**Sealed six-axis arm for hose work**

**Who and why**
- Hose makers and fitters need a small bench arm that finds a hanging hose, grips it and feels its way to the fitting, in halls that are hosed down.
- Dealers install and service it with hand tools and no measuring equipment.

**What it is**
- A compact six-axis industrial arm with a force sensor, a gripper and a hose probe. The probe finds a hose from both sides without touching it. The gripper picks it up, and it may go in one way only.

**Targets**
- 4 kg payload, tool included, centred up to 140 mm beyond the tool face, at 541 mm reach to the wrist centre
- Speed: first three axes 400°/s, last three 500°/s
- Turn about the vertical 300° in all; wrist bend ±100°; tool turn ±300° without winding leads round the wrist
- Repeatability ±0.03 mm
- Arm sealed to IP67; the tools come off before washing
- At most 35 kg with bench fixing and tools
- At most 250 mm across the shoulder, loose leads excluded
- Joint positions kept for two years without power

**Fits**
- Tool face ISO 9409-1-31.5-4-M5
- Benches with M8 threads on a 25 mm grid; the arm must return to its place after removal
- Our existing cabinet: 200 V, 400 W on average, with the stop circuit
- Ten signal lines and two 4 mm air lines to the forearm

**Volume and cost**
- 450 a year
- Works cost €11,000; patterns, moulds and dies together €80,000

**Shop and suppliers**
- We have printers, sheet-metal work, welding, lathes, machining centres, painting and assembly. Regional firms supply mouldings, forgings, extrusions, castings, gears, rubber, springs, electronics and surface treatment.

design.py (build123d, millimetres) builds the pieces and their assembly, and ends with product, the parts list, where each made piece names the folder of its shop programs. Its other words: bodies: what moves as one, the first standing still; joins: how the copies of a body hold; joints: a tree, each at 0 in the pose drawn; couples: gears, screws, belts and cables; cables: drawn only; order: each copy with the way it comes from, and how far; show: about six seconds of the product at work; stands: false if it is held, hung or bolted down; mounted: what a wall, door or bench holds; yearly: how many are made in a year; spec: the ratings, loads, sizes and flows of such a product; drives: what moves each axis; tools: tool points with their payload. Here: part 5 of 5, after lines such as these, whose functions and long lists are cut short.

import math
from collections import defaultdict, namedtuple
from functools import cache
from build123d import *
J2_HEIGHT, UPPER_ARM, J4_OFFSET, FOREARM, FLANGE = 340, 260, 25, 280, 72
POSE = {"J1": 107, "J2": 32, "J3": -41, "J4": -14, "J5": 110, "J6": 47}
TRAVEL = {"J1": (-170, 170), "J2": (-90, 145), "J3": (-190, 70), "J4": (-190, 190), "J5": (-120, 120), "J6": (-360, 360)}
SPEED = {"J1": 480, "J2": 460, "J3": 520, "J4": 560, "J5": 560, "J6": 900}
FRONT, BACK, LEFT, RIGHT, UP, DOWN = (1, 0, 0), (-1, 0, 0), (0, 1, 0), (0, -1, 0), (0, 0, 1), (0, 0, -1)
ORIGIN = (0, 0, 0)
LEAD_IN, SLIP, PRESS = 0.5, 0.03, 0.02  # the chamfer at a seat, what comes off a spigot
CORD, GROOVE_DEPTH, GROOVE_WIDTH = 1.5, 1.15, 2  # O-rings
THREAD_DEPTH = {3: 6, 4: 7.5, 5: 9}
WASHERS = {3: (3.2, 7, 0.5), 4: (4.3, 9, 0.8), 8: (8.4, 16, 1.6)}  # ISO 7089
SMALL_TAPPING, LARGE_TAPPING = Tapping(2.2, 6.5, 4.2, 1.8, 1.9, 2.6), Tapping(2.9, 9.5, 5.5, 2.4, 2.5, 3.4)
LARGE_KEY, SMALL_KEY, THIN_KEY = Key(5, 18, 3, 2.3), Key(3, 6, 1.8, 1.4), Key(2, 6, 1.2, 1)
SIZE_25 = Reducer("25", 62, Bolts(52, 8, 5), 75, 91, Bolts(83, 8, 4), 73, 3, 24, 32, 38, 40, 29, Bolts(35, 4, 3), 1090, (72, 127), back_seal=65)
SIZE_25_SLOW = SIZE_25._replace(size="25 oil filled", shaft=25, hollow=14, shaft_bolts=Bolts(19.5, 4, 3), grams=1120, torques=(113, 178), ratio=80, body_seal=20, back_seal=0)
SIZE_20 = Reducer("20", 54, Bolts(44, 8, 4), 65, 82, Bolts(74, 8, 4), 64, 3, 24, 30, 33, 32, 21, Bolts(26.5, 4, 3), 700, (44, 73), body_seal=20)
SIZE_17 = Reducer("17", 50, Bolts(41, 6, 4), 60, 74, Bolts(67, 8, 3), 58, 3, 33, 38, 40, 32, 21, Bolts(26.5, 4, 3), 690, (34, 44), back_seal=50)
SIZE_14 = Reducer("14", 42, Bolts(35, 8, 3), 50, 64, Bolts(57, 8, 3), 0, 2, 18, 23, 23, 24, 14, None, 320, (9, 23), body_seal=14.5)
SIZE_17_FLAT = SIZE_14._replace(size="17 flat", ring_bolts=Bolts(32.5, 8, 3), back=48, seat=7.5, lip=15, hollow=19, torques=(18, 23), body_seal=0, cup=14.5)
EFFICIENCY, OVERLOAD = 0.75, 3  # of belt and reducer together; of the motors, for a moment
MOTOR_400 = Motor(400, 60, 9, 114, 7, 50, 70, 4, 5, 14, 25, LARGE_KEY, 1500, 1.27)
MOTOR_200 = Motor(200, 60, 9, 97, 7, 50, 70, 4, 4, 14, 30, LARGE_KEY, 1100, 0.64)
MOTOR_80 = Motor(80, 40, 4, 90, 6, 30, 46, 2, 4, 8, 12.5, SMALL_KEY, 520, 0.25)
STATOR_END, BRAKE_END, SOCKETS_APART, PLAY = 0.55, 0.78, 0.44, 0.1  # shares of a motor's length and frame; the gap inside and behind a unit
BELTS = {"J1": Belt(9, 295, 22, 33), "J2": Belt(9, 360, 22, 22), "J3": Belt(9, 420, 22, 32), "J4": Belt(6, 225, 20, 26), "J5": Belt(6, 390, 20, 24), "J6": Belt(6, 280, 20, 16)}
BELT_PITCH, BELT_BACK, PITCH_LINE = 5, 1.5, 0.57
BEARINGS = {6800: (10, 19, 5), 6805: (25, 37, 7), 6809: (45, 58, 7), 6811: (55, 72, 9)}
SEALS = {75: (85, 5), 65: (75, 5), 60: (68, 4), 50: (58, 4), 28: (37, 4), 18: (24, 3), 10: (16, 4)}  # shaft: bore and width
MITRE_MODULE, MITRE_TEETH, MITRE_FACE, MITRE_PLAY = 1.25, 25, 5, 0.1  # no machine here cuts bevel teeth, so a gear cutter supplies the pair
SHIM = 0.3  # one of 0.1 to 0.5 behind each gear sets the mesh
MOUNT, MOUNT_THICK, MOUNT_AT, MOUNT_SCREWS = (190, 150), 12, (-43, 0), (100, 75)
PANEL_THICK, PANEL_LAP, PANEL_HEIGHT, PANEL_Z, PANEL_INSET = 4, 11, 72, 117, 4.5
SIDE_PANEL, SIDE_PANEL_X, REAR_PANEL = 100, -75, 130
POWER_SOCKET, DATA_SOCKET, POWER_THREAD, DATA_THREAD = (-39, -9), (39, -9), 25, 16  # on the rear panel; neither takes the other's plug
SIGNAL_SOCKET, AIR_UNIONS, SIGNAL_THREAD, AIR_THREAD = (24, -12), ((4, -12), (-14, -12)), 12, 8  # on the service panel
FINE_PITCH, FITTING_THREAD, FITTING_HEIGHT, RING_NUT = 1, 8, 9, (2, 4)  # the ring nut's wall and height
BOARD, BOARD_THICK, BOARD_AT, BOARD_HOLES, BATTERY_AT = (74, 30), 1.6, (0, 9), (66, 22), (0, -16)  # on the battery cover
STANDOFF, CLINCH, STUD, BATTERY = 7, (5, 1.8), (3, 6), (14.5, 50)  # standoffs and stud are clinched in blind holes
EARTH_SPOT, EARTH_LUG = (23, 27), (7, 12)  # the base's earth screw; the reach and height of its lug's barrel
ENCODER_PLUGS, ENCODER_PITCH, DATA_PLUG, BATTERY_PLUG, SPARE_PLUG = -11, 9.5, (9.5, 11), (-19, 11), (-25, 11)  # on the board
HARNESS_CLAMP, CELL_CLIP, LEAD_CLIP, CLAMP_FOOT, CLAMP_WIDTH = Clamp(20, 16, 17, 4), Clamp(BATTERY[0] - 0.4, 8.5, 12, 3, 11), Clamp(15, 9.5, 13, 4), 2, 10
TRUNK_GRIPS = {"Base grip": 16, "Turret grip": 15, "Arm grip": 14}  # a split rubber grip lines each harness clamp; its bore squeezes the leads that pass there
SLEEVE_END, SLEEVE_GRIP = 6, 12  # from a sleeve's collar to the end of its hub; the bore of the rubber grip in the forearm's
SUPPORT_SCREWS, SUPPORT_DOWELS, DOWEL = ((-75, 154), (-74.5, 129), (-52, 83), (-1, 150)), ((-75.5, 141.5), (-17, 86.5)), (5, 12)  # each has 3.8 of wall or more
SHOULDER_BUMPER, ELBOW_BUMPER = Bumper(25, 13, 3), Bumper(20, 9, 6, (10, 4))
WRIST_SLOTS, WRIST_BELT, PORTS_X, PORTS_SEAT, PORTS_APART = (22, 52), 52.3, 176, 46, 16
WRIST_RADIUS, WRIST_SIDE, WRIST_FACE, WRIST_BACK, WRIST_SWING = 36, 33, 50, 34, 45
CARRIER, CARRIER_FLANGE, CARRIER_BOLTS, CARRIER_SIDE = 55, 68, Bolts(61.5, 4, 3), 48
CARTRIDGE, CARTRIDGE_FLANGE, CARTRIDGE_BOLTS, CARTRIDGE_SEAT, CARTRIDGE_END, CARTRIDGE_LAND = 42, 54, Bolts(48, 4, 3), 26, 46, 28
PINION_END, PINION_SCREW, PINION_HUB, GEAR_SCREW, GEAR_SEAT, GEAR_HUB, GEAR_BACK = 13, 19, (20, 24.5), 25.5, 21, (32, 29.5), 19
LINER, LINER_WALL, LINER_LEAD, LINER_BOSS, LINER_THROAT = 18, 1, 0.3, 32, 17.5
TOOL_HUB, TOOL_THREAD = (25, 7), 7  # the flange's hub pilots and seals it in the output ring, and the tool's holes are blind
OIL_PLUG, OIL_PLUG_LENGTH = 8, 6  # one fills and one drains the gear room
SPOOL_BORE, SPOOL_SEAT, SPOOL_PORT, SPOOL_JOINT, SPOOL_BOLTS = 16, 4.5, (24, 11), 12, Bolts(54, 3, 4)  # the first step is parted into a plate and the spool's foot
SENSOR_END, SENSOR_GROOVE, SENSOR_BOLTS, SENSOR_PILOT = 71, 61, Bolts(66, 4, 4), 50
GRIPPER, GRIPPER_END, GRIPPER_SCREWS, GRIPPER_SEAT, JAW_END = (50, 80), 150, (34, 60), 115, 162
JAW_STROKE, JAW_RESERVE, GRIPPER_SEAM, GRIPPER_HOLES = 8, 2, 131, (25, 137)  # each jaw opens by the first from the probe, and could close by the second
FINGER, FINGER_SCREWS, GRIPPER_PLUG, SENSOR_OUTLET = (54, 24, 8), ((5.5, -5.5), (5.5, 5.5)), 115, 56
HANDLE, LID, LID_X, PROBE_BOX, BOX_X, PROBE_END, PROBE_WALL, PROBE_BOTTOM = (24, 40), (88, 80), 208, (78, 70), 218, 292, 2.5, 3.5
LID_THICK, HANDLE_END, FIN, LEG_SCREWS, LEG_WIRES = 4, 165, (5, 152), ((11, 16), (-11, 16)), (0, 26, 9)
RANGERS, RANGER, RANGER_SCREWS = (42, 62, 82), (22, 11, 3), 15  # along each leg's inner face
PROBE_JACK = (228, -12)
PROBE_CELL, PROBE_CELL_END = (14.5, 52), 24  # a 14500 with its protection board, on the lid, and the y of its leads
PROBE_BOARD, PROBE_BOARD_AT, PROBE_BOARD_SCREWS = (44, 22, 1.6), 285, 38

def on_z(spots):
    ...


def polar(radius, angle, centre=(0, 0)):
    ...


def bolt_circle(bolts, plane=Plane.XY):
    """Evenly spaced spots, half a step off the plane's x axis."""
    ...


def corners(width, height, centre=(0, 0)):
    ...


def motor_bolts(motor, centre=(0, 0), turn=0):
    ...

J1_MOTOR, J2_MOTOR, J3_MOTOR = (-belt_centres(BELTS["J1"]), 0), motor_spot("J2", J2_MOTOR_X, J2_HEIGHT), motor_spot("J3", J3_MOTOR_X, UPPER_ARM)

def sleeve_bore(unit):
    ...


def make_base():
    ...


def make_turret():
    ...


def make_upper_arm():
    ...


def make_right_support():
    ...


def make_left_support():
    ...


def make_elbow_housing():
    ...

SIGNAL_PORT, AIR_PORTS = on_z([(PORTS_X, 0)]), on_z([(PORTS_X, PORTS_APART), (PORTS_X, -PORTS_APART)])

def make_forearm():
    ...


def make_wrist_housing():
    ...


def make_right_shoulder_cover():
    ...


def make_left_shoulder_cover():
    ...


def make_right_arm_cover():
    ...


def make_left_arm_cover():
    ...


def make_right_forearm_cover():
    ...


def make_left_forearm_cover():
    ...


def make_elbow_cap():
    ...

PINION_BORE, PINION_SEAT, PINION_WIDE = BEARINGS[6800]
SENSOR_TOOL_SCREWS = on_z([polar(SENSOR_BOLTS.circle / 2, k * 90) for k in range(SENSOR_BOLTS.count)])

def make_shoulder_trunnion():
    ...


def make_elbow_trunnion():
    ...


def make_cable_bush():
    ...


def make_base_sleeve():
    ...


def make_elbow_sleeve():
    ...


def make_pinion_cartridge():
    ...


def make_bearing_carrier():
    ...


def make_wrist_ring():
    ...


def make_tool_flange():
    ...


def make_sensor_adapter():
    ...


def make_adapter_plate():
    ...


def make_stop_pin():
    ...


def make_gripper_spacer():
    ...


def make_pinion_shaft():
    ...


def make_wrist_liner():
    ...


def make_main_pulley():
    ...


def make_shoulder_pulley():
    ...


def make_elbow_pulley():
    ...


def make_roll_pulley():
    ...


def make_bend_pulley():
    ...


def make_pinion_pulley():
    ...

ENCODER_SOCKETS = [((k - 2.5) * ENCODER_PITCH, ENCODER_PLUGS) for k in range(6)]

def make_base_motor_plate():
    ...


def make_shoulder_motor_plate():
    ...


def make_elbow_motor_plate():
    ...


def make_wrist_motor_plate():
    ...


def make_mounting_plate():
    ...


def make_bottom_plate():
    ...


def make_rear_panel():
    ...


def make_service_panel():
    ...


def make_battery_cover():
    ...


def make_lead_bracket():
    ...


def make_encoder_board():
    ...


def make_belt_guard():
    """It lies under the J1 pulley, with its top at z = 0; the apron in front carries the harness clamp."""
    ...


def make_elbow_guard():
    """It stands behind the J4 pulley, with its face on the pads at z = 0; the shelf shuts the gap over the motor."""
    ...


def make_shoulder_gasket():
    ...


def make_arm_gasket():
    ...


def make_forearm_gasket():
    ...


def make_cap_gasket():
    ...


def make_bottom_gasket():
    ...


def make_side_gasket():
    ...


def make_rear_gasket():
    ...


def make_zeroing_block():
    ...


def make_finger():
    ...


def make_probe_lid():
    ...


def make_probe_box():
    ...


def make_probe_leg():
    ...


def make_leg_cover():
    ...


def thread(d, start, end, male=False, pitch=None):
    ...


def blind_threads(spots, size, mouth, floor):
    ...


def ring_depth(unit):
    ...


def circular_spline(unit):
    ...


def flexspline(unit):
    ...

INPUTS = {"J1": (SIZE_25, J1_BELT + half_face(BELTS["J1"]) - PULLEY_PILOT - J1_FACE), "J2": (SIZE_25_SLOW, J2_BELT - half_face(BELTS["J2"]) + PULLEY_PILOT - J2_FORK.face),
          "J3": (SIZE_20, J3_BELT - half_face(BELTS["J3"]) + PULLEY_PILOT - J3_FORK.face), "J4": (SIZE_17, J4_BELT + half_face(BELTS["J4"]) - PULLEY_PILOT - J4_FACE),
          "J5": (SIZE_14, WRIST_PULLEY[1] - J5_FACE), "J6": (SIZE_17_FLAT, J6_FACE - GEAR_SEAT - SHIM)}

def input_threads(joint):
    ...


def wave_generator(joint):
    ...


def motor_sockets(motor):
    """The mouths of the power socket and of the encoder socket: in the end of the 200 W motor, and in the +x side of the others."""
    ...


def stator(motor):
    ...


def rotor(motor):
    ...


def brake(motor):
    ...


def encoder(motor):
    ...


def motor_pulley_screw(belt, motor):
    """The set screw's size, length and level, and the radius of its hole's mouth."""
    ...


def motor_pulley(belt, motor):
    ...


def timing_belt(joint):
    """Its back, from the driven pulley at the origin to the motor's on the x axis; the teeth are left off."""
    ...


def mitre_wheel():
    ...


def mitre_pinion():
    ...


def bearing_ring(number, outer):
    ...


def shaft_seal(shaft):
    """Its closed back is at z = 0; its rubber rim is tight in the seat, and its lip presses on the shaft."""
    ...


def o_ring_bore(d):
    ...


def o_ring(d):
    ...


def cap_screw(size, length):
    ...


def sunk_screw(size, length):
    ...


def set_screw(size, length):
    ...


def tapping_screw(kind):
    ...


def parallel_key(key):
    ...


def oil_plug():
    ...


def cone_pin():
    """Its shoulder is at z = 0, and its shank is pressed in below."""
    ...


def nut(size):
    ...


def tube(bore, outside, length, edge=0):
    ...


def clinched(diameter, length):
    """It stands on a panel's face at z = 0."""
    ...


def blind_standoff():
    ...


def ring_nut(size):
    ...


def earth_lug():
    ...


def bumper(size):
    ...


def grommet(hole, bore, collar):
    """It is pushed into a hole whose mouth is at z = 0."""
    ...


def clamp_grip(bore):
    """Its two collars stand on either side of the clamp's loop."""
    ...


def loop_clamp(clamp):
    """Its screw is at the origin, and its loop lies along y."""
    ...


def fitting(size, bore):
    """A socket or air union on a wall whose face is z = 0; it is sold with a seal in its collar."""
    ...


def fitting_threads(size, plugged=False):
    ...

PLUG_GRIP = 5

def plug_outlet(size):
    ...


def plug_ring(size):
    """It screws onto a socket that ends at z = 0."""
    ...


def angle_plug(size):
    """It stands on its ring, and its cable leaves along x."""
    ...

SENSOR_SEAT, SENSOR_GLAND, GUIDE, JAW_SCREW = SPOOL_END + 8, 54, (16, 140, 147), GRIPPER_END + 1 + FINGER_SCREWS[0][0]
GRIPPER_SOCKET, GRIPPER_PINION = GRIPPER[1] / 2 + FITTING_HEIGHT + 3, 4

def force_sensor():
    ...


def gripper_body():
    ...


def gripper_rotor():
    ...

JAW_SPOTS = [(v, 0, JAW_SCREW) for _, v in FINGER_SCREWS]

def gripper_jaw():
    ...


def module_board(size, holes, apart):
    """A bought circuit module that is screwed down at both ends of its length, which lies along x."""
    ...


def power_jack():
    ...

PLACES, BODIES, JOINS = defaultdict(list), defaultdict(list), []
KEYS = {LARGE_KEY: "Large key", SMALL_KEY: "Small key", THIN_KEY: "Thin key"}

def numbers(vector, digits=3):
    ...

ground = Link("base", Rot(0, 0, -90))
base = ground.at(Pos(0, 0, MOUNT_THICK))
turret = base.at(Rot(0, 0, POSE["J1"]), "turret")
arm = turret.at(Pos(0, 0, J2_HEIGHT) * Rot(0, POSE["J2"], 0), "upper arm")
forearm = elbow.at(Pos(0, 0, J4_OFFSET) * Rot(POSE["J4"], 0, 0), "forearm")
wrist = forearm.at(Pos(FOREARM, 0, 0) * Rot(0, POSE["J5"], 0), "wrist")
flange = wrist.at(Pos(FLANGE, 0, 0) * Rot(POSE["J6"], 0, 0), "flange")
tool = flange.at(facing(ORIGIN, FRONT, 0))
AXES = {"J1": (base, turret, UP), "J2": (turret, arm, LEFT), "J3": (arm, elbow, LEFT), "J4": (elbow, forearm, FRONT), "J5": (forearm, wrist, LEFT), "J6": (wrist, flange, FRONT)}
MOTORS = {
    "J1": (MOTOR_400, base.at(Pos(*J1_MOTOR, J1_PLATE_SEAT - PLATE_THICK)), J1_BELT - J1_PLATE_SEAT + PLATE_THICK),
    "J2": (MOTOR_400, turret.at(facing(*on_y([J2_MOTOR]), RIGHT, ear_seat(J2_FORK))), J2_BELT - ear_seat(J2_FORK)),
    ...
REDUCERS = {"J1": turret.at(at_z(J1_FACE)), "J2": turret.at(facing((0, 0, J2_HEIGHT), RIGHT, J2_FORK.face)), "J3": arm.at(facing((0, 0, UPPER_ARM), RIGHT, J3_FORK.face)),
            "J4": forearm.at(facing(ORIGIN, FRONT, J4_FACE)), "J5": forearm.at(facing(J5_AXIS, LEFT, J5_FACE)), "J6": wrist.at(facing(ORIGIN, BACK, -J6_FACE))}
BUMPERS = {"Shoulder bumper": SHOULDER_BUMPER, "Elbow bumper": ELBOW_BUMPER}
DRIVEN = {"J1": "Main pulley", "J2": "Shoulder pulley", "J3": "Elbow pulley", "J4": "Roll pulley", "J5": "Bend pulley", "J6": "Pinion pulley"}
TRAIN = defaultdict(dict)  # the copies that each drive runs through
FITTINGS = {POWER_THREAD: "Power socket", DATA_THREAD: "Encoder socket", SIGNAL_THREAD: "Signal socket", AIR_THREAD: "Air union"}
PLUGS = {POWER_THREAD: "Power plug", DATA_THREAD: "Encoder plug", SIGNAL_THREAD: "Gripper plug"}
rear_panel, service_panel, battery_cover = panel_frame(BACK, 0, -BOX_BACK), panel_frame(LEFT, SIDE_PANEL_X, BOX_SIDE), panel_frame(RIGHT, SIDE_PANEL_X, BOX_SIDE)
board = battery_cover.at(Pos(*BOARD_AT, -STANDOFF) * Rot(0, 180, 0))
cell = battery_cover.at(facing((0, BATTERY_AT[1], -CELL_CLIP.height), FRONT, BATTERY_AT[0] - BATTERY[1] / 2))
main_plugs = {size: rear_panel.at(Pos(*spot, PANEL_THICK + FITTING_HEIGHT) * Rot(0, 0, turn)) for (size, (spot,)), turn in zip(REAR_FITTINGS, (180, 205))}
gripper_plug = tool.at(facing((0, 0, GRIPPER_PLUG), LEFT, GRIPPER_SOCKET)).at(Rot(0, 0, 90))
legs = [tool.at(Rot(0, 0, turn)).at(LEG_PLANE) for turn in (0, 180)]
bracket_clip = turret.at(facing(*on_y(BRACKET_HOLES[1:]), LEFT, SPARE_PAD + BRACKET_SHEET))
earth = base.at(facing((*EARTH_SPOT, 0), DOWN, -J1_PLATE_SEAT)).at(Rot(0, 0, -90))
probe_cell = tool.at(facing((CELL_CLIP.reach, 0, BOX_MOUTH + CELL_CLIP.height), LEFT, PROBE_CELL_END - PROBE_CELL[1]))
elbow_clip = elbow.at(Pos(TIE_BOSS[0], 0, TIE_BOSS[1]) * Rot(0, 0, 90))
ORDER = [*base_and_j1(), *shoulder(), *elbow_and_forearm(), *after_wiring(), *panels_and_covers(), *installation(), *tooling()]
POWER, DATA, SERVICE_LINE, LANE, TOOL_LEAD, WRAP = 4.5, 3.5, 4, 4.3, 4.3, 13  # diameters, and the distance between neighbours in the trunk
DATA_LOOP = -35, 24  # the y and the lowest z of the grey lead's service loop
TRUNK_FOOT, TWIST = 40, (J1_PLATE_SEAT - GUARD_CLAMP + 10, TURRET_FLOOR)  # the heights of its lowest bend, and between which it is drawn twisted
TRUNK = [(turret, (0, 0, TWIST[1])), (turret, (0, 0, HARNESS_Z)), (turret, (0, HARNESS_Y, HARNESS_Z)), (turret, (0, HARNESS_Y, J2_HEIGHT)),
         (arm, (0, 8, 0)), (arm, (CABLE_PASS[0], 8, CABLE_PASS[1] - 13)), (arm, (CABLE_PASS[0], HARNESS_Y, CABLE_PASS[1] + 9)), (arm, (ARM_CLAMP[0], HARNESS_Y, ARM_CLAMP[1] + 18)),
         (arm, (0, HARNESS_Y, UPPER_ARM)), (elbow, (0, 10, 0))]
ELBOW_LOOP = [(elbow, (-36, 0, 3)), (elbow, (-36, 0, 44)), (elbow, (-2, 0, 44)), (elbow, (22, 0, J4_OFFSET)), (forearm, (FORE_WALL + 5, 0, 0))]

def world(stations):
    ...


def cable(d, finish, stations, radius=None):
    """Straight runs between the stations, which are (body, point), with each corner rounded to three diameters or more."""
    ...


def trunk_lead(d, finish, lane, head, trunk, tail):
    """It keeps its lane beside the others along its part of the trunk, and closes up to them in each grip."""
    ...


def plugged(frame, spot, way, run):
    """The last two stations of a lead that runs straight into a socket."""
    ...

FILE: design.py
def motor_lead(joint, number):
    """The power lead (0) or the encoder lead (1) of a motor."""
    (motor, frame, _), side, d = MOTORS[joint], 1 - 2 * number, (POWER, DATA)[number]
    socket, place = motor_sockets(motor)[number], int(joint[1]) - 1
    if number:
        x = SIDE_PANEL_X - ENCODER_SOCKETS[place][0]  # it hangs in a loop, so that the battery cover can be laid aside
        head = [*plugged(board, (*ENCODER_SOCKETS[place], BOARD_THICK), UP, 21)[::-1], (base, (x, -42, 85)), (base, (x - 8, -40, 22 + 3.6 * place)), (base, (-30, -38, 22 + 3.6 * place))]
    else:
        u, v = polar(LANE + 0.3, 60 * place, POWER_SOCKET)
        head = [*plugged(rear_panel, (u, v, PANEL_THICK - FITTING_THREAD), DOWN, 25)[::-1], (base, (-38, -u, TRUNK_FOOT + v - POWER_SOCKET[1]))]
    finish, tail = ("orange rubber", "green rubber")[number], plugged(frame, socket, *{"J1": (FRONT, 30), "J2": (FRONT, 24), "J3": (DOWN, 34), "J4": (FRONT, 26)}.get(joint, (FRONT, 14.5)))
    if joint == "J1":
        return cable(d, finish, world([*head[:3 if number else 2], (base, (-50, side * 41, 48)), (base, (-14, side * 38, 34)), *tail]))
    lane, trunk, approach = {
        "J2": (7 + number, [TRUNK[0], (turret, (0, 0, J2_MOTOR[1] + socket[1]))], []),
        "J3": (9 + number, TRUNK[:7], []),
        "J4": (11 + number, TRUNK, []),
        "J5": (1 + number, TRUNK + ELBOW_LOOP, [(forearm, (119, -6 - 2 * side, 34))]),
        "J6": (3 + number, TRUNK + ELBOW_LOOP, [(forearm, (120, 5 + 3 * side, 34.5)), (forearm, (158, 21 + 3 * side, 34.5))])}[joint]
    return trunk_lead(d, finish, lane, head, trunk, [*approach, *tail])


def service_lead(finish, lane, spot, port):
    head = [*plugged(service_panel, (*spot, PANEL_THICK - FITTING_THREAD), DOWN, 22)[::-1], (base, (SIDE_PANEL_X - spot[0], 46, 72)), (base, (-30, 42, TRUNK_FOOT + 6 + lane))]
    tail = plugged(forearm, (*port[:2], PORTS_SEAT - FITTING_THREAD), DOWN, 14)
    return trunk_lead(SERVICE_LINE, finish, lane, head, TRUNK + ELBOW_LOOP, [(forearm, (125, port[1], tail[0][1][2])), *tail])


def harness():
    # The grey lead hangs in a loop beside the J1 motor, and rises between the green ones, so that the battery cover can be laid aside with every plug in.
    x, (y, z) = SIDE_PANEL_X - DATA_PLUG[0], DATA_LOOP
    data_head = [*plugged(rear_panel, (*DATA_SOCKET, PANEL_THICK - FITTING_THREAD), DOWN, 14)[::-1], (base, (x - 28.5, y, z)), (base, (x, y, z)), (base, (x, y, 80)), (board, (DATA_PLUG[0], -21, 15.4))]
    earth_head = [*plugged(rear_panel, (*POWER_SOCKET, PANEL_THICK - FITTING_THREAD), DOWN, 25)[::-1], (base, (-50, -POWER_SOCKET[0], 74)), (base, (14, 36, 74))]
    cell_head = [*plugged(cell, (0, 0, BATTERY[1]), UP, 9)[::-1], (board, (-BOARD[0] / 2 + 4, -8, 13))]
    return [*[motor_lead(joint, number) for joint in MOTORS for number in (0, 1)],
            service_lead("grey rubber", 0, SIGNAL_SOCKET, *SIGNAL_PORT), *[service_lead("blue plastic", lane, *ends) for lane, ends in zip((5, 6), zip(AIR_UNIONS, AIR_PORTS))],
            cable(POWER, "grey rubber", world([*data_head, *plugged(board, (*DATA_PLUG, BOARD_THICK), UP, 15.4)])),
            cable(3, "#9ac11c plastic", world([*earth_head, *plugged(earth, (EARTH_LUG[0], 0, EARTH_LUG[1]), UP, 20)])),
            cable(2, "red plastic", world([*cell_head, *plugged(board, (*BATTERY_PLUG, BOARD_THICK), UP, 11)]))]


def outside_leads():
    """The two cables to the cabinet, and the two tool leads: wrapped together up to the wrist, then singly through it to the sensor and the gripper.

    The wrap slides in its clips, so J4 and J5 draw their slack from its bow behind the elbow. With the flange turned up it lies in the scoop of the fork.
    """
    cables = [cable(d, "black rubber", world([*plugged(plug, plug_outlet(size), FRONT, run)[::-1], (base, (-160, y, -MOUNT_THICK + 25)), (base, (-160, y - 6, -MOUNT_THICK))]))
              for (size, plug), d, run, y in zip(main_plugs.items(), (13, 8), (58, 130), (108, 96))]
    low_clip, high_clip = [[(frame, (LEAD_CLIP.reach, v, LEAD_CLIP.height)) for v in runs] for frame, runs in ((bracket_clip, (45, -26)), (elbow_clip, (54, -32)))]
    parting = (258, 0, 84)
    wrap = [(base, (-205, -25, -MOUNT_THICK)), (base, (-215, -25, 160)), (turret, (-20, 125, 230)), *low_clip, (arm, (0, 116, 150)), (arm, (-75, 112, 260)), *high_clip,
            (forearm, (125, 8, 94)), (forearm, (190, 4, 107)), (forearm, (232, 0, 107)), (forearm, parting)]
    cables.append(cable(WRAP, "black rubber", world(wrap)))
    ends = [[(tool, (-46, -30, 22)), (tool, (-50, 8, 38)), (tool, (-28, 46, 56)), *plugged(gripper_plug, plug_outlet(SIGNAL_THREAD), FRONT, 16)],
            [(tool, (-44, -36, 34)), (tool, (-50, 6, 56)), (tool, (-34, 40, 60)), (tool, (-30, 80, SENSOR_OUTLET)), *plugged(tool, (0, SENSOR_GLAND, SENSOR_OUTLET), LEFT, 26)]]
    for side, end in zip((-1, 1), ends):
        x = side * (TOOL_LEAD / 2 + 0.1)
        over = [(forearm, (parting[0], x, parting[2])), (forearm, (275, x, 69)), (wrist, (-WRIST_BACK - 39, x, 0))]
        inside = [(tool, (x, 0, 10 - FLANGE)), (tool, (x, 0, SPOOL_PORT[0])), (tool, (x, -47 - 3 * side, SPOOL_PORT[0]))]
        cables.append(cable(TOOL_LEAD, "black rubber", world(over + inside + end)))
    return cables

def probe_wires():
    """A five-core lead from the controller to each sensor, the cell's lead, and two wires from the jack."""
    face, cell_end = PROBE_BOARD_AT - PROBE_BOARD[2], plugged(probe_cell, (0, 0, PROBE_CELL[1]), UP, 6)[::-1]
    wires = [cable(1.5, "red plastic", world([*cell_end, (tool, (CELL_CLIP.reach, PROBE_CELL_END + 6, face - 35)), *plugged(tool, (CELL_CLIP.reach, 0, face), DOWN, 20)]))]
    for side, leg in zip((1, -1), legs):
        for x, u in zip((-2, 0, 2), RANGERS):
            root = [(tool, (side * x, side * y, z)) for y, z in ((8, face), (8, face - 9), (LEG_WIRES[1], face - 9), (LEG_WIRES[1], PROBE_END + 12))]
            wires.append(cable(1.8, "grey plastic", world(root + plugged(leg, (u, x, PROBE_WALL + RANGER[2]), UP, 8))))
    for side, finish in ((1, "red plastic"), (-1, "black plastic")):
        jack = plugged(tool, (13 - PROBE_BOX[0] / 2, PROBE_JACK[1] + 1.5 * side, PROBE_JACK[0]), FRONT, 14)[::-1]
        wires.append(cable(1.5, finish, world([*jack, *plugged(tool, (-10, 1.5 * side, face), DOWN, 20)])))
    return wires


if __name__ == "__main__":
    assembly = Compound(children=[
        *[place * make_turret() for place in PLACES["Turret"]],  # Turret
        *[place * make_base_sleeve() for place in PLACES["Base sleeve"]],  # Base sleeve
        *[place * make_stop_pin() for place in PLACES["Stop pin"]],  # Stop pin
        *[place * make_base() for place in PLACES["Base"]],  # Base
        *[place * make_main_pulley() for place in PLACES["Main pulley"]],  # Main pulley
        *[place * make_base_motor_plate() for place in PLACES["Base motor plate"]],  # Base motor plate
        *[place * make_belt_guard() for place in PLACES["Belt guard"]],  # Belt guard
        *[place * make_upper_arm() for place in PLACES["Upper arm"]],  # Upper arm
        *[place * make_shoulder_motor_plate() for place in PLACES["Shoulder motor plate"]],  # Shoulder motor plate
        *[place * make_shoulder_trunnion() for place in PLACES["Shoulder trunnion"]],  # Shoulder trunnion
        *[place * make_cable_bush() for place in PLACES["Cable bush"]],  # Cable bush
        *[place * make_shoulder_pulley() for place in PLACES["Shoulder pulley"]],  # Shoulder pulley
        *[place * make_elbow_housing() for place in PLACES["Elbow housing"]],  # Elbow housing
        *[place * make_right_support() for place in PLACES["Right support"]],  # Right support
        *[place * make_elbow_pulley() for place in PLACES["Elbow pulley"]],  # Elbow pulley
        *[place * make_forearm() for place in PLACES["Forearm"]],  # Forearm
        *[place * make_elbow_sleeve() for place in PLACES["Elbow sleeve"]],  # Elbow sleeve
        *[place * make_wrist_housing() for place in PLACES["Wrist housing"]],  # Wrist housing
        *[place * make_wrist_ring() for place in PLACES["Wrist ring"]],  # Wrist ring
        *[place * make_tool_flange() for place in PLACES["Tool flange"]],  # Tool flange
        *[place * make_wrist_liner() for place in PLACES["Wrist liner"]],  # Wrist liner
        *[place * make_pinion_cartridge() for place in PLACES["Pinion cartridge"]],  # Pinion cartridge
        *[place * make_pinion_shaft() for place in PLACES["Pinion shaft"]],  # Pinion shaft
        *[place * make_bearing_carrier() for place in PLACES["Bearing carrier"]],  # Bearing carrier
        *[place * make_bend_pulley() for place in PLACES["Bend pulley"]],  # Bend pulley
        *[place * make_pinion_pulley() for place in PLACES["Pinion pulley"]],  # Pinion pulley
        *[place * make_wrist_motor_plate() for place in PLACES["Wrist motor plate"]],  # Wrist motor plate
        *[place * make_roll_pulley() for place in PLACES["Roll pulley"]],  # Roll pulley
        *[place * make_elbow_motor_plate() for place in PLACES["Elbow motor plate"]],  # Elbow motor plate
        *[place * make_elbow_guard() for place in PLACES["Elbow guard"]],  # Elbow guard
        *[place * make_cap_gasket() for place in PLACES["Cap gasket"]],  # Cap gasket
        *[place * make_elbow_cap() for place in PLACES["Elbow cap"]],  # Elbow cap
        *[place * make_left_support() for place in PLACES["Left support"]],  # Left support
        *[place * make_elbow_trunnion() for place in PLACES["Elbow trunnion"]],  # Elbow trunnion
        *[place * make_encoder_board() for place in PLACES["Encoder board"]],  # Encoder board
        *[place * make_side_gasket() for place in PLACES["Side gasket"]],  # Side gasket
        *[place * make_battery_cover() for place in PLACES["Battery cover"]],  # Battery cover
        *[place * make_service_panel() for place in PLACES["Service panel"]],  # Service panel
        *[place * make_rear_gasket() for place in PLACES["Rear gasket"]],  # Rear gasket
        *[place * make_rear_panel() for place in PLACES["Rear panel"]],  # Rear panel
        *[place * make_bottom_gasket() for place in PLACES["Bottom gasket"]],  # Bottom gasket
        *[place * make_bottom_plate() for place in PLACES["Bottom plate"]],  # Bottom plate
        *[place * make_shoulder_gasket() for place in PLACES["Shoulder gasket"]],  # Shoulder gasket
        *[place * make_left_shoulder_cover() for place in PLACES["Left shoulder cover"]],  # Left shoulder cover
        *[place * make_arm_gasket() for place in PLACES["Arm gasket"]],  # Arm gasket
        *[place * make_left_arm_cover() for place in PLACES["Left arm cover"]],  # Left arm cover
        *[place * make_forearm_gasket() for place in PLACES["Forearm gasket"]],  # Forearm gasket
        *[place * make_left_forearm_cover() for place in PLACES["Left forearm cover"]],  # Left forearm cover
        *[place * make_right_shoulder_cover() for place in PLACES["Right shoulder cover"]],  # Right shoulder cover
        *[place * make_right_arm_cover() for place in PLACES["Right arm cover"]],  # Right arm cover
        *[place * make_right_forearm_cover() for place in PLACES["Right forearm cover"]],  # Right forearm cover
        *[place * make_lead_bracket() for place in PLACES["Lead bracket"]],  # Lead bracket
        *[place * make_zeroing_block() for place in PLACES["Zeroing block"]],  # Zeroing block
        *[place * make_mounting_plate() for place in PLACES["Mounting plate"]],  # Mounting plate
        *[place * make_adapter_plate() for place in PLACES["Adapter plate"]],  # Adapter plate
        *[place * make_sensor_adapter() for place in PLACES["Sensor adapter"]],  # Sensor adapter
        *[place * make_gripper_spacer() for place in PLACES["Gripper spacer"]],  # Gripper spacer
        *[place * make_probe_box() for place in PLACES["Probe box"]],  # Probe box
        *[place * make_probe_leg() for place in PLACES["Probe leg"]],  # Probe leg
        *[place * make_leg_cover() for place in PLACES["Leg cover"]],  # Leg cover
        *[place * make_probe_lid() for place in PLACES["Probe lid"]],  # Probe lid
        *[place * make_finger() for place in PLACES["Finger"]],  # Finger
        *[place * circular_spline(SIZE_25) for place in PLACES["Size 25 circular spline"]],  # Size 25 circular spline
        *[place * flexspline(SIZE_25) for place in PLACES["Size 25 flexspline"]],  # Size 25 flexspline
        *[place * wave_generator("J1") for place in PLACES["J1 wave generator"]],  # J1 wave generator
        *[place * circular_spline(SIZE_25_SLOW) for place in PLACES["Size 25 oil filled circular spline"]],  # Size 25 oil filled circular spline
        *[place * flexspline(SIZE_25_SLOW) for place in PLACES["Size 25 oil filled flexspline"]],  # Size 25 oil filled flexspline
        *[place * wave_generator("J2") for place in PLACES["J2 wave generator"]],  # J2 wave generator
        *[place * circular_spline(SIZE_20) for place in PLACES["Size 20 circular spline"]],  # Size 20 circular spline
        *[place * flexspline(SIZE_20) for place in PLACES["Size 20 flexspline"]],  # Size 20 flexspline
        *[place * wave_generator("J3") for place in PLACES["J3 wave generator"]],  # J3 wave generator
        *[place * circular_spline(SIZE_17) for place in PLACES["Size 17 circular spline"]],  # Size 17 circular spline
        *[place * flexspline(SIZE_17) for place in PLACES["Size 17 flexspline"]],  # Size 17 flexspline
        *[place * wave_generator("J4") for place in PLACES["J4 wave generator"]],  # J4 wave generator
        *[place * circular_spline(SIZE_17_FLAT) for place in PLACES["Size 17 flat circular spline"]],  # Size 17 flat circular spline
        *[place * flexspline(SIZE_17_FLAT) for place in PLACES["Size 17 flat flexspline"]],  # Size 17 flat flexspline
        *[place * wave_generator("J6") for place in PLACES["J6 wave generator"]],  # J6 wave generator
        *[place * circular_spline(SIZE_14) for place in PLACES["Size 14 circular spline"]],  # Size 14 circular spline
        *[place * flexspline(SIZE_14) for place in PLACES["Size 14 flexspline"]],  # Size 14 flexspline
        *[place * wave_generator("J5") for place in PLACES["J5 wave generator"]],  # J5 wave generator
        *[place * stator(MOTOR_400) for place in PLACES["Stator 400 W"]],  # Stator 400 W
        *[place * rotor(MOTOR_400) for place in PLACES["Rotor 400 W"]],  # Rotor 400 W
        *[place * brake(MOTOR_400) for place in PLACES["Brake 400 W"]],  # Brake 400 W
        *[place * encoder(MOTOR_400) for place in PLACES["Encoder 400 W"]],  # Encoder 400 W
        *[place * stator(MOTOR_80) for place in PLACES["Stator 80 W"]],  # Stator 80 W
        *[place * rotor(MOTOR_80) for place in PLACES["Rotor 80 W"]],  # Rotor 80 W
        *[place * brake(MOTOR_80) for place in PLACES["Brake 80 W"]],  # Brake 80 W
        *[place * encoder(MOTOR_80) for place in PLACES["Encoder 80 W"]],  # Encoder 80 W
        *[place * stator(MOTOR_200) for place in PLACES["Stator 200 W"]],  # Stator 200 W
        *[place * rotor(MOTOR_200) for place in PLACES["Rotor 200 W"]],  # Rotor 200 W
        *[place * brake(MOTOR_200) for place in PLACES["Brake 200 W"]],  # Brake 200 W
        *[place * encoder(MOTOR_200) for place in PLACES["Encoder 200 W"]],  # Encoder 200 W
        *[place * motor_pulley(BELTS["J1"], MOTOR_400) for place in PLACES["Large motor pulley"]],  # Large motor pulley
        *[place * timing_belt("J1") for place in PLACES["J1 belt"]],  # J1 belt
        *[place * timing_belt("J2") for place in PLACES["J2 belt"]],  # J2 belt
        *[place * mitre_wheel() for place in PLACES["Mitre wheel"]],  # Mitre wheel
        *[place * mitre_pinion() for place in PLACES["Mitre pinion"]],  # Mitre pinion
        *[place * tube(SIZE_17_FLAT.hollow, SIZE_17_FLAT.shaft - PLAY, SHIM) for place in PLACES["Wheel shim"]],  # Wheel shim
        *[place * tube(PINION_BORE + PLAY, PINION_BORE + 3, SHIM) for place in PLACES["Pinion shim"]],  # Pinion shim
        *[place * parallel_key(LARGE_KEY) for place in PLACES["Large key"]],  # Large key
        *[place * parallel_key(SMALL_KEY) for place in PLACES["Small key"]],  # Small key
        *[place * parallel_key(THIN_KEY) for place in PLACES["Thin key"]],  # Thin key
        *[place * oil_plug() for place in PLACES["Oil plug"]],  # Oil plug
        *[place * motor_pulley(BELTS["J4"], MOTOR_80) for place in PLACES["Small motor pulley"]],  # Small motor pulley
        *[place * timing_belt("J5") for place in PLACES["J5 belt"]],  # J5 belt
        *[place * timing_belt("J6") for place in PLACES["J6 belt"]],  # J6 belt
        *[place * timing_belt("J4") for place in PLACES["J4 belt"]],  # J4 belt
        *[place * timing_belt("J3") for place in PLACES["J3 belt"]],  # J3 belt
        *[place * bearing_ring(6811, outer=True) for place in PLACES["Bearing 6811 outer ring"]],  # Bearing 6811 outer ring
        *[place * bearing_ring(6811, outer=False) for place in PLACES["Bearing 6811 inner ring"]],  # Bearing 6811 inner ring
        *[place * bearing_ring(6809, outer=True) for place in PLACES["Bearing 6809 outer ring"]],  # Bearing 6809 outer ring
        *[place * bearing_ring(6809, outer=False) for place in PLACES["Bearing 6809 inner ring"]],  # Bearing 6809 inner ring
        *[place * bearing_ring(6800, outer=True) for place in PLACES["Bearing 6800 outer ring"]],  # Bearing 6800 outer ring
        *[place * bearing_ring(6800, outer=False) for place in PLACES["Bearing 6800 inner ring"]],  # Bearing 6800 inner ring
        *[place * bearing_ring(6805, outer=True) for place in PLACES["Bearing 6805 outer ring"]],  # Bearing 6805 outer ring
        *[place * bearing_ring(6805, outer=False) for place in PLACES["Bearing 6805 inner ring"]],  # Bearing 6805 inner ring
        *[place * o_ring(SIZE_20.body) for place in PLACES["O-ring 62"]],  # O-ring 62
        *[place * shaft_seal(75) for place in PLACES["Shaft seal 75"]],  # Shaft seal 75
        *[place * o_ring(SIZE_25.body) for place in PLACES["O-ring 72"]],  # O-ring 72
        *[place * shaft_seal(65) for place in PLACES["Shaft seal 65"]],  # Shaft seal 65
        *[place * shaft_seal(60) for place in PLACES["Shaft seal 60"]],  # Shaft seal 60
        *[place * o_ring(SIZE_14.body) for place in PLACES["O-ring 47"]],  # O-ring 47
        *[place * shaft_seal(50) for place in PLACES["Shaft seal 50"]],  # Shaft seal 50
        *[place * shaft_seal(18) for place in PLACES["Shaft seal 18"]],  # Shaft seal 18
        *[place * shaft_seal(28) for place in PLACES["Shaft seal 28"]],  # Shaft seal 28
        *[place * o_ring(CARRIER) for place in PLACES["O-ring 52"]],  # O-ring 52
        *[place * o_ring(CARTRIDGE) for place in PLACES["O-ring 39"]],  # O-ring 39
        *[place * o_ring(TOOL_HUB[0]) for place in PLACES["O-ring 22"]],  # O-ring 22
        *[place * shaft_seal(10) for place in PLACES["Shaft seal 10"]],  # Shaft seal 10
        *[place * bumper(SHOULDER_BUMPER) for place in PLACES["Shoulder bumper"]],  # Shoulder bumper
        *[place * loop_clamp(HARNESS_CLAMP) for place in PLACES["Harness clamp"]],  # Harness clamp
        *[place * nut(4) for place in PLACES["Nut M4"]],  # Nut M4
        *[place * earth_lug() for place in PLACES["Earth lug"]],  # Earth lug
        *[place * tube(0, *DOWEL, LEAD_IN) for place in PLACES["Dowel"]],  # Dowel
        *[place * bumper(ELBOW_BUMPER) for place in PLACES["Elbow bumper"]],  # Elbow bumper
        *[place * loop_clamp(LEAD_CLIP) for place in PLACES["Lead clip"]],  # Lead clip
        *[place * fitting(SIGNAL_THREAD, 0) for place in PLACES["Signal socket"]],  # Signal socket
        *[place * fitting(AIR_THREAD, 3) for place in PLACES["Air union"]],  # Air union
        *[place * grommet(LINER - 2 * LINER_WALL, LINER - 2 * LINER_WALL - 2, 1) for place in PLACES["Liner grommet"]],  # Liner grommet
        *[place * grommet(sleeve_bore(SIZE_17), SLEEVE_GRIP, 1) for place in PLACES["Harness grip"]],  # Harness grip
        *[place * clamp_grip(TRUNK_GRIPS["Base grip"]) for place in PLACES["Base grip"]],  # Base grip
        *[place * clamp_grip(TRUNK_GRIPS["Turret grip"]) for place in PLACES["Turret grip"]],  # Turret grip
        *[place * clamp_grip(TRUNK_GRIPS["Arm grip"]) for place in PLACES["Arm grip"]],  # Arm grip
        *[place * blind_standoff() for place in PLACES["Standoff"]],  # Standoff
        *[place * clinched(*STUD) for place in PLACES["Stud"]],  # Stud
        *[place * loop_clamp(CELL_CLIP) for place in PLACES["Cell clip"]],  # Cell clip
        *[place * nut(3) for place in PLACES["Nut M3"]],  # Nut M3
        *[place * tube(0, *BATTERY, LEAD_IN) for place in PLACES["Backup cell"]],  # Backup cell
        *[place * ring_nut(SIGNAL_THREAD) for place in PLACES["Ring nut M12"]],  # Ring nut M12
        *[place * ring_nut(AIR_THREAD) for place in PLACES["Ring nut M8"]],  # Ring nut M8
        *[place * fitting(POWER_THREAD, 0) for place in PLACES["Power socket"]],  # Power socket
        *[place * fitting(DATA_THREAD, 0) for place in PLACES["Encoder socket"]],  # Encoder socket
        *[place * ring_nut(POWER_THREAD) for place in PLACES["Ring nut M25"]],  # Ring nut M25
        *[place * ring_nut(DATA_THREAD) for place in PLACES["Ring nut M16"]],  # Ring nut M16
        *[place * plug_ring(POWER_THREAD) for place in PLACES["Power plug ring"]],  # Power plug ring
        *[place * angle_plug(POWER_THREAD) for place in PLACES["Power plug"]],  # Power plug
        *[place * plug_ring(DATA_THREAD) for place in PLACES["Encoder plug ring"]],  # Encoder plug ring
        *[place * angle_plug(DATA_THREAD) for place in PLACES["Encoder plug"]],  # Encoder plug
        *[place * grommet(SPOOL_PORT[1], SPOOL_PORT[1] - 2, 0) for place in PLACES["Port grommet"]],  # Port grommet
        *[place * force_sensor() for place in PLACES["Force sensor"]],  # Force sensor
        *[place * gripper_body() for place in PLACES["Gripper body"]],  # Gripper body
        *[place * gripper_rotor() for place in PLACES["Gripper rotor"]],  # Gripper rotor
        *[place * gripper_jaw() for place in PLACES["Gripper jaw"]],  # Gripper jaw
        *[place * plug_ring(SIGNAL_THREAD) for place in PLACES["Gripper plug ring"]],  # Gripper plug ring
        *[place * angle_plug(SIGNAL_THREAD) for place in PLACES["Gripper plug"]],  # Gripper plug
        *[place * cone_pin() for place in PLACES["Cone pin"]],  # Cone pin
        *[place * power_jack() for place in PLACES["Probe jack"]],  # Probe jack
        *[place * nut(8) for place in PLACES["Jack nut"]],  # Jack nut
        *[place * module_board(RANGER, 2, RANGER_SCREWS) for place in PLACES["Distance sensor"]],  # Distance sensor
        *[place * tapping_screw(SMALL_TAPPING) for place in PLACES["Tapping screw"]],  # Tapping screw
        *[place * tapping_screw(LARGE_TAPPING) for place in PLACES["Large tapping screw"]],  # Large tapping screw
        *[place * tube(0, *PROBE_CELL, LEAD_IN) for place in PLACES["Probe cell"]],  # Probe cell
        *[place * module_board(PROBE_BOARD, 2.4, PROBE_BOARD_SCREWS) for place in PLACES["Probe controller"]],  # Probe controller
        *[place * cap_screw(2, 5) for place in PLACES["Cap screw M2x5"]],  # Cap screw M2x5
        *[place * cap_screw(3, 6) for place in PLACES["Cap screw M3x6"]],  # Cap screw M3x6
        *[place * cap_screw(3, 8) for place in PLACES["Cap screw M3x8"]],  # Cap screw M3x8
        *[place * cap_screw(3, 10) for place in PLACES["Cap screw M3x10"]],  # Cap screw M3x10
        *[place * cap_screw(3, 12) for place in PLACES["Cap screw M3x12"]],  # Cap screw M3x12
        *[place * cap_screw(3, 14) for place in PLACES["Cap screw M3x14"]],  # Cap screw M3x14
        *[place * cap_screw(4, 6) for place in PLACES["Cap screw M4x6"]],  # Cap screw M4x6
        *[place * cap_screw(4, 8) for place in PLACES["Cap screw M4x8"]],  # Cap screw M4x8
        *[place * cap_screw(4, 10) for place in PLACES["Cap screw M4x10"]],  # Cap screw M4x10
        *[place * cap_screw(4, 12) for place in PLACES["Cap screw M4x12"]],  # Cap screw M4x12
        *[place * cap_screw(4, 14) for place in PLACES["Cap screw M4x14"]],  # Cap screw M4x14
        *[place * cap_screw(4, 16) for place in PLACES["Cap screw M4x16"]],  # Cap screw M4x16
        *[place * cap_screw(4, 20) for place in PLACES["Cap screw M4x20"]],  # Cap screw M4x20
        *[place * cap_screw(5, 10) for place in PLACES["Cap screw M5x10"]],  # Cap screw M5x10
        *[place * cap_screw(5, 12) for place in PLACES["Cap screw M5x12"]],  # Cap screw M5x12
        *[place * cap_screw(5, 14) for place in PLACES["Cap screw M5x14"]],  # Cap screw M5x14
        *[place * cap_screw(5, 16) for place in PLACES["Cap screw M5x16"]],  # Cap screw M5x16
        *[place * cap_screw(8, 25) for place in PLACES["Cap screw M8x25"]],  # Cap screw M8x25
        *[place * set_screw(3, 3) for place in PLACES["Set screw M3x3"]],  # Set screw M3x3
        *[place * set_screw(3, 6) for place in PLACES["Set screw M3x6"]],  # Set screw M3x6
        *[place * set_screw(4, 4) for place in PLACES["Set screw M4x4"]],  # Set screw M4x4
        *[place * set_screw(4, 6) for place in PLACES["Set screw M4x6"]],  # Set screw M4x6
        *[place * sunk_screw(3, 8) for place in PLACES["Sunk screw M3x8"]],  # Sunk screw M3x8
        *[place * tube(*WASHERS[3]) for place in PLACES["Washer M3"]],  # Washer M3
        *[place * tube(*WASHERS[4]) for place in PLACES["Washer M4"]],  # Washer M4
        *[place * tube(*WASHERS[8]) for place in PLACES["Washer M8"]],  # Washer M8
    ])


# ================================================================ the product
def made(material, finish, *names, **words):
    return {name: {"folder": name.lower().replace(" ", "_"), "material": material, "finish": finish, **words} for name in names}


def bought(name, finish, material, grams, threads=()):
    return {"bought": name, "finish": finish, "material": material, "grams": round(grams, 1), **({"threads": list(threads)} if threads else {})}


def drive_pieces():
    pieces = {}
    for joint, (unit, _) in INPUTS.items():
        name = f"hollow strain wave reducer with crossed roller bearing, size {unit.size}, {unit.ratio}:1, housed to order"
        ring_threads = blind_threads(bolt_circle(unit.ring_bolts), unit.ring_bolts.size, 0, ring_depth(unit))
        input_share = 0.16 if unit is SIZE_25_SLOW else 0.26
        pieces[f"Size {unit.size} circular spline"] = bought(name, "steel", "steel", (0.82 - input_share) * unit.grams)
        pieces[f"Size {unit.size} flexspline"] = bought(name, "steel", "steel", 0.18 * unit.grams, ring_threads)
        pieces[f"{joint} wave generator"] = bought(name, "steel", "steel", input_share * unit.grams, input_threads(joint))
        belt = BELTS[joint]
        pieces[f"{joint} belt"] = bought(f"toothed belt HTD {belt.length}-{BELT_PITCH}M-{belt.width}", "black rubber", "rubber", belt.length * belt.width / 300)
    for motor in (MOTOR_400, MOTOR_200, MOTOR_80):
        name = f"AC servo motor 200 V {motor.watts} W, 6500 rpm at most, with 24 V brake and 17-bit absolute encoder"
        flange_threads = blind_threads(on_z(motor_bolts(motor)), motor.screw, 0, -motor.flange) * (motor is MOTOR_200)
        pieces[f"Stator {motor.watts} W"] = bought(name, "aluminium", "steel", 0.55 * motor.grams, flange_threads)
        pieces[f"Rotor {motor.watts} W"] = bought(name, "steel", "steel", 0.17 * motor.grams)
        pieces[f"Brake {motor.watts} W"] = bought(name, "dark grey paint", "steel", 0.22 * motor.grams)
        pieces[f"Encoder {motor.watts} W"] = bought(name, "black plastic", "PA6", 0.06 * motor.grams)
    for piece, belt, motor, grams in (("Large motor pulley", BELTS["J1"], MOTOR_400, 33), ("Small motor pulley", BELTS["J4"], MOTOR_80, 15)):
        size, _, level, mouth = motor_pulley_screw(belt, motor)
        pieces[piece] = bought(f"flanged pulley HTD {BELT_PITCH}M, {belt.small} teeth, bore {motor.shaft} with keyway", "aluminium", "aluminium", grams,
                               [thread(size, (mouth, 0, level), (motor.shaft / 2 + motor.key.way, 0, level))])
    for piece, hand, hub, key, bore, level, grams in (("Mitre wheel", "right", GEAR_HUB, THIN_KEY, SIZE_17_FLAT.shaft, GEAR_SCREW, 48), ("Mitre pinion", "left", PINION_HUB, SMALL_KEY, PINION_BORE, PINION_SCREW, 32)):
        pieces[piece] = bought(f"hardened and ground spiral mitre gear, {hand} hand, module {MITRE_MODULE}, {MITRE_TEETH} teeth, bore {bore} with keyway", "blackened steel", "steel", grams,
                               [thread(3, (hub[0] / 2, 0, level), (bore / 2 + key.way, 0, level))])
    for key, piece in KEYS.items():
        pieces[piece] = bought(f"parallel key DIN 6885 A {key.width} x {key.width} x {key.length}", "steel", "steel C45", key.width**2 * key.length / 135)
    return pieces


def standard_pieces():
    pieces = {"Dowel": {"bought": f"ISO2338 {DOWEL[0]}x{DOWEL[1]}"}, "Nut M3": {"bought": "ISO4032 M3"}, "Nut M4": {"bought": "ISO4032 M4"},
              "Tapping screw": {"bought": "TAPPING {}x{}".format(*SMALL_TAPPING)}, "Large tapping screw": {"bought": "TAPPING {}x{}".format(*LARGE_TAPPING)},
              "Stud": bought("concealed-head clinch stud M{} x {}".format(*STUD), "stainless steel", "stainless steel 304", 0.6, [thread(STUD[0], (0, 0, 1), (0, 0, STUD[1]), True)]),
              "Standoff": bought(f"concealed-head clinch standoff M3 x {STANDOFF}", "stainless steel", "stainless steel 304", 0.8, [thread(3, (0, 0, STANDOFF), (0, 0, STANDOFF - THREAD_DEPTH[3]))])}
    pieces |= {f"Ring nut M{size}": bought(f"slotted ring nut M{size} x {FINE_PITCH}", "nickel", "brass", size / 4, [thread(size, ORIGIN, (0, 0, RING_NUT[1]), pitch=FINE_PITCH)]) for size in FITTINGS}
    # Machine screws are class 12.9 with a zinc flake coat, and all go in with thread locker, which also seals those in the gear room.
    for kind, standard in (("Cap screw", "ISO4762"), ("Sunk screw", "ISO10642"), ("Set screw", "ISO4026"), ("Washer", "ISO7089")):
        pieces |= {name: {"bought": name.replace(kind, standard), "finish": "zinc steel"} for name in PLACES if name.startswith(kind)}
    for ring in ("inner", "outer"):
        pieces |= {f"Bearing {number} {ring} ring": {"bought": f"BEARING {number}"} for number in (6800, 6805)}
        pieces |= {f"Bearing {number} {ring} ring": bought("sealed ball bearing {}, {} x {} x {}".format(number, *BEARINGS[number]), "steel", "steel", grams / 2) for number, grams in ((6809, 40), (6811, 83))}
    pieces |= {f"Shaft seal {shaft}": bought(f"NBR shaft seal {shaft} x {bore} x {width}", "black rubber", "rubber NBR", shaft * width / 35) for shaft, (bore, width) in SEALS.items()}
    return pieces | {f"O-ring {o_ring_bore(d)}": {"bought": f"ORING {o_ring_bore(d)}x{CORD}"} for d in (SIZE_25.body, SIZE_20.body, CARRIER, SIZE_14.body, CARTRIDGE, TOOL_HUB[0])}


def plug_pieces(size, name, finish, material, grams):
    return {f"{PLUGS[size]} ring": bought(name, "nickel", "brass", 0.4 * grams, [thread(size, (0, 0, -PLUG_GRIP), ORIGIN, pitch=FINE_PITCH)]), PLUGS[size]: bought(name, finish, material, 0.6 * grams)}


POWER_POLES, DATA_POLES = f"M{POWER_THREAD}, 36 poles and a leading earth contact on the metal shell, IP67, 250 V 5 A", f"M{DATA_THREAD}, 19 poles, shielded, IP67, 60 V 1 A"
GRIPPER_NAME = f"servo gripper 24 V 0.5 A with rack and pinion, {2 * (JAW_STROKE + JAW_RESERVE)} mm stroke, 140 N"
PIECES = {
    **made("aluminium A356", "black paint", "Base"),
    **made("aluminium A356", "#4a4a50 paint", "Upper arm"),
    **made("aluminium A356", "white paint", "Turret", "Right support", "Left support", "Elbow housing", "Forearm", "Wrist housing", "Elbow cap",
           *[f"{side} {link} cover" for side in ("Right", "Left") for link in ("shoulder", "arm", "forearm")]),
    **made("stainless steel 304", "stainless steel", "Shoulder trunnion", "Elbow trunnion", "Pinion cartridge", "Wrist liner"),
    **made("stainless steel 304", "blackened steel", "Tool flange"),
    **made("steel C45", "nickel", "Pinion shaft"),
    **made("alloy steel 42CrMo4", "zinc steel", "Stop pin"),
    **made("aluminium 6061-T6", "aluminium", "Bearing carrier", "Base sleeve", "Elbow sleeve", "Zeroing block", *dict.fromkeys(DRIVEN.values())),
    **made("aluminium 6061-T6", "black anodised", "Wrist ring", "Adapter plate", "Sensor adapter", "Gripper spacer", "Finger"),
    **made("acetal (POM)", "white plastic", "Cable bush"),
    **made("mild steel S235", "zinc steel", "Base motor plate", "Shoulder motor plate", "Elbow motor plate", "Wrist motor plate", "Mounting plate"),
    **made("steel DC01", "zinc steel", "Belt guard", "Elbow guard"),
    **made("aluminium 5052-H32", "black anodised", "Bottom plate", "Rear panel", "Service panel", "Battery cover"),
    **made("mild steel S235", "black paint", "Lead bracket"),
    **made("foam", "white rubber", "Shoulder gasket", "Arm gasket", "Forearm gasket", "Cap gasket"),
    **made("foam", "black rubber", "Bottom gasket", "Side gasket", "Rear gasket"),
    **made("FR4", "green", "Encoder board"),
    **made("PETG", "#e0ac10 plastic", "Probe box", "Probe lid", "Probe leg", "Leg cover"),
    **drive_pieces(), **standard_pieces(),
    **{piece: bought("urethane bumper {} x {} with a steel insert".format(*BUMPERS[piece]), finish, "TPU", grams) for piece, finish, grams in zip(BUMPERS, ("light grey rubber", "#d9c06a rubber"), (10, 10))},
    "Oil plug": bought(f"socket plug DIN 906 M{OIL_PLUG} x {FINE_PITCH} with sealing coat", "zinc steel", "steel", 2, [thread(OIL_PLUG, ORIGIN, (0, 0, -OIL_PLUG_LENGTH), True, FINE_PITCH)]),
    **{piece: bought(f"shim ring {bore} x {SHIM}", "steel", "steel", grams) for piece, bore, grams in (("Wheel shim", SIZE_17_FLAT.hollow, 0.4), ("Pinion shim", PINION_BORE, 0.1))},
    "Cone pin": bought(f"conical locating pin, 60 degrees, shank {DOWEL[0]} m6", "steel", "steel", 1.6),
    "Earth lug": bought("crimp ring terminal M4, bent, for 2.5 mm2", "tin", "copper", 1.5),
    **{piece: bought(f"stand-off loop clamp {clamp.bore}", "black plastic", "PA6", clamp.bore / 10) for piece, clamp in (("Harness clamp", HARNESS_CLAMP), ("Lead clip", LEAD_CLIP))},
    "Cell clip": {**bought("open snap clip for 14.5 mm cells", "black plastic", "PA6", 1.2), "flexible": True},
    "Power socket": bought(f"keyed panel socket {POWER_POLES}", "nickel", "brass", 48, fitting_threads(POWER_THREAD, plugged=True)),
    "Encoder socket": bought(f"keyed panel socket {DATA_POLES}", "nickel", "brass", 20, fitting_threads(DATA_THREAD, plugged=True)),
    "Signal socket": bought("keyed panel socket M12, 12 poles, IP67, 30 V 1.5 A", "nickel", "brass", 12, fitting_threads(SIGNAL_THREAD)),
    "Air union": bought("sealed push-in bulkhead union for 4 mm tube", "nickel", "brass", 7, fitting_threads(AIR_THREAD)),
    **plug_pieces(POWER_THREAD, f"keyed angle plug {POWER_POLES}", "nickel", "zinc", 130),
    **plug_pieces(DATA_THREAD, f"keyed angle plug {DATA_POLES}", "nickel", "zinc", 50),
    **plug_pieces(SIGNAL_THREAD, "keyed angle plug M12, 30 V 2 A", "black plastic", "PA6", 14),
    "Backup cell": bought("primary lithium backup cell 3.6 V 2.4 Ah with lead, plug and fuse", "#5a4fa0 plastic", "steel", 19),
    "Force sensor": bought("six-axis force sensor 24 V 2 W, 400 N", "stainless steel", "aluminium", 380, blind_threads(SENSOR_TOOL_SCREWS, 4, SENSOR_END, SENSOR_END - 7)),
    "Gripper body": bought(GRIPPER_NAME, "black anodised", "aluminium", 480,
                           [thread(SIGNAL_THREAD, (0, GRIPPER_SOCKET, GRIPPER_PLUG), (0, GRIPPER_SOCKET - 6, GRIPPER_PLUG), True, FINE_PITCH)]),
    "Gripper rotor": bought(GRIPPER_NAME, "steel", "steel", 11),
    "Gripper jaw": bought(GRIPPER_NAME, "blackened steel", "steel", 40, [thread(4, (x, HANDLE[1] / 2, z), (x, HANDLE[1] / 2 - 8, z)) for x, _, z in JAW_SPOTS]),
    "Distance sensor": bought("time-of-flight sensor module 3.3 V 20 mA with shutdown input", "black plastic", "FR4", 1.5, blind_threads(on_z(corners(RANGER_SCREWS, 0)[:2]), 2, 0, RANGER[2])),
    "Probe controller": bought("microcontroller module with radio, cell charger and regulator, 3.7 V 1 W", "green", "FR4", 6),
    "Probe cell": bought("lithium-ion cell 14500, 3.7 V 0.8 Ah, with protection board, thermistor, lead and plug", "blue plastic", "steel", 21),
    "Probe jack": {"bought": "JACK 5.5x2.1", "finish": "black plastic"},
    "Jack nut": {"bought": "ISO4035 M8x1"},
    "Liner grommet": bought("open rubber grommet for a 16 mm bore", "black rubber", "rubber", 0.6),
    "Harness grip": bought("split rubber cable grip for a 17 mm bore", "black rubber", "rubber", 0.8),
    **{piece: bought(f"split rubber cable grip {bore} for a {HARNESS_CLAMP.bore} mm clamp", "black rubber", "rubber", 2.5) for piece, bore in TRUNK_GRIPS.items()},
    "Port grommet": bought("open rubber grommet for an 11 mm bore", "black rubber", "rubber", 0.3),
}


def hinge(name, on, moves, link, way, **words):
    return {"name": name, "type": "hinge", "on": on.body, "moves": moves, "at": numbers(link.point()), "axis": numbers(link.heading(way), 6), **words}


JOINTS = [hinge(joint, parent, child.body, child, way, range=[end - POSE[joint] for end in TRAVEL[joint]]) for joint, (parent, child, way) in AXES.items()]
COUPLES = []

for joint, (parent, child, way) in AXES.items():
    train, motor_frame, ratio = TRAIN[joint], MOTORS[joint][1], INPUTS[joint][0].ratio
    housing_turns = REDUCERS[joint].body == child.body
    JOINTS += [hinge(f"{joint} input", parent, f"{joint} input", child, way),
               hinge(f"{joint} rotor", motor_frame, f"{joint} rotor", motor_frame, UP if joint in ("J1", "J4", "J5") else DOWN)]
    COUPLES.append({"follows": f"{joint} input", "drive": joint, "ratio": ratio + 1 if housing_turns else -ratio, "between": [train["input"], train["housing" if housing_turns else "ring"]], "unit": True})
    if joint == "J6":
        JOINTS.append(hinge("J6 pinion", wrist, "J6 pinion", wrist, LEFT))
        COUPLES.append({"follows": "J6 pinion", "drive": "J6 input", "ratio": 1, "between": ["Mitre pinion-1", "Mitre wheel-1"]})
    COUPLES.append({"follows": f"{joint} rotor", "drive": "J6 pinion" if joint == "J6" else f"{joint} input", "between": [train["motor pulley"], train["pulley"]], "belt": train["belt"]})
JOINTS += [{"name": name, "type": "slide", "on": "flange", "moves": body, "at": numbers(tool.point((0, 0, GRIPPER_END))), "axis": numbers(tool.heading(way), 6), "range": [0, JAW_STROKE]}
           for name, body, way in (("grip", "first jaw", LEFT), ("second jaw", "second jaw", RIGHT))]
JOINTS.append(hinge("gripper rotor", flange, "gripper rotor", tool, UP))
RACK_FEED = math.radians(GRIPPER_PINION)
COUPLES += [{"follows": "gripper rotor", "drive": "grip", "ratio": round(1 / RACK_FEED, 4), "between": ["Gripper rotor-1", "Gripper jaw-1"], "unit": True},
            {"follows": "second jaw", "drive": "gripper rotor", "ratio": round(RACK_FEED, 6), "between": ["Gripper jaw-2", "Gripper rotor-1"], "unit": True}]


def drive(joint):
    """The motor's torque through belt and reducer, as far as the reducer bears it."""
    motor, belt, unit = MOTORS[joint][0], BELTS[joint], INPUTS[joint][0]
    geared = motor.torque * belt.large / belt.small * unit.ratio * EFFICIENCY
    return {"joint": joint, "by": [TRAIN[joint]["stator"], TRAIN[joint]["rotor"]], "rated": round(min(geared, unit.torques[0]), 1), "peak": round(min(OVERLOAD * geared, unit.torques[1]), 1),
            "speed": SPEED[joint], "brake": True, **({"with": "J5"} if joint == "J6" else {})}


product = {
    "name": "Sealed six-axis industrial arm, 4 kg at 541 mm, with force sensor, gripper and hose probe",
    "yearly": 450,
    "pieces": PIECES,
    "bodies": {"base": BODIES["base"], **BODIES},
    # The joint faces of the supports, the wrist ring and the tool flange are bedded on flange sealant, which holds nothing and is left out
    "joins": JOINS,
    # J1 meets its stop pin, and J2 and J3 their bumpers, within 1.5 degrees past each end of their ranges; J4 to J6 have the controller's limits only.
    "joints": JOINTS,
    "couples": COUPLES,
    "drives": [*map(drive, AXES), {"joint": "grip", "by": ["Gripper body-1", "Gripper rotor-1"], "rated": 140, "peak": 140, "speed": 50, "brake": False}],
    "tools": [{"on": "Tool flange-1", "at": numbers(flange.point()), "payload_kg": 4}],
    # The cabinet, which is left out, takes 200 to 230 V at 0.4 kVA. Its two-channel stop circuit opens the drives' contactors and drops the brakes.
    # Motor rails: six servo drives, 200 V three-phase; J1 and J2 2.6 A (8 A peak, on two poles a phase), J3 1.6 A (5 A), J4 to J6 0.9 A (2.7 A). Power socket, then one orange lead to each motor.
    # Brake rail: 24 V 2 A from the cabinet, one output a brake (0.3 A each), on two more cores of the orange leads.
    # Earth: the power cable's 2.5 mm2 earth core, the plug's leading earth contact, and a 2.5 mm2 wire from the socket's to the base's own screw. The orange leads' earth cores
    # end on that contact too, and bond each motor and its casting; covers and panels are bonded through the lands at their screws, on bare seats.
    # Encoder rail: 5 V 0.6 A and six serial pairs. Encoder socket, grey lead to the encoder board, one green lead to each encoder.
    # Backup rail: 3.6 V 0.09 mA from the cell, through a diode on the board, on a fifth core of the green leads. A second socket takes the new cell before the old one is pulled.
    # Tool rail: 24 V 0.6 A with data, in the wrapped lead, through the hollow wrist to the force sensor and the gripper.
    # Probe rail: 3.7 V 0.27 A from its protected cell, which its controller charges from the jack at 5 V 0.3 A; each sensor has its own lead for 3.3 V, the bus and its shutdown input.
    # Cable ties hold each lead to its motor or to the encoder board, next to the plug; they are left out
    "cables": [*harness(), *outside_leads(), *probe_wires()],
    "order": ORDER,
    "show": [{"move": {"J1": -25, "J2": 8, "J3": -2, "J4": 14, "J5": -22, "J6": -30}, "seconds": 1.1},
             {"move": {"J1": -60, "J2": 16, "J3": -18, "J4": 30, "J5": -30, "J6": 10}, "seconds": 1.1},
             {"move": {"J1": -110, "J2": 2, "J3": 8, "J4": 0, "J5": -14, "J6": 60}, "seconds": 1.2},
             {"move": {"J1": -175, "J2": -45, "J3": 10, "J4": 70, "J5": -120, "J6": -130}, "seconds": 1.3},
             {"move": {"J1": 0, "J2": 0, "J3": 0, "J4": 0, "J5": 0, "J6": 0}, "seconds": 1.4}],
    "stands": False,
    "mounted": ["Mounting plate-1"],
    # The arm's 26 kg, with the mounting plate's 2.6 kg and an estimated 2 kg of tool.
    "spec": {"grams": 30600, "volts": 200, "watts": 400, "ip": 67, "mates": [["Tool flange-1", "PCD 31.5"]]},
}
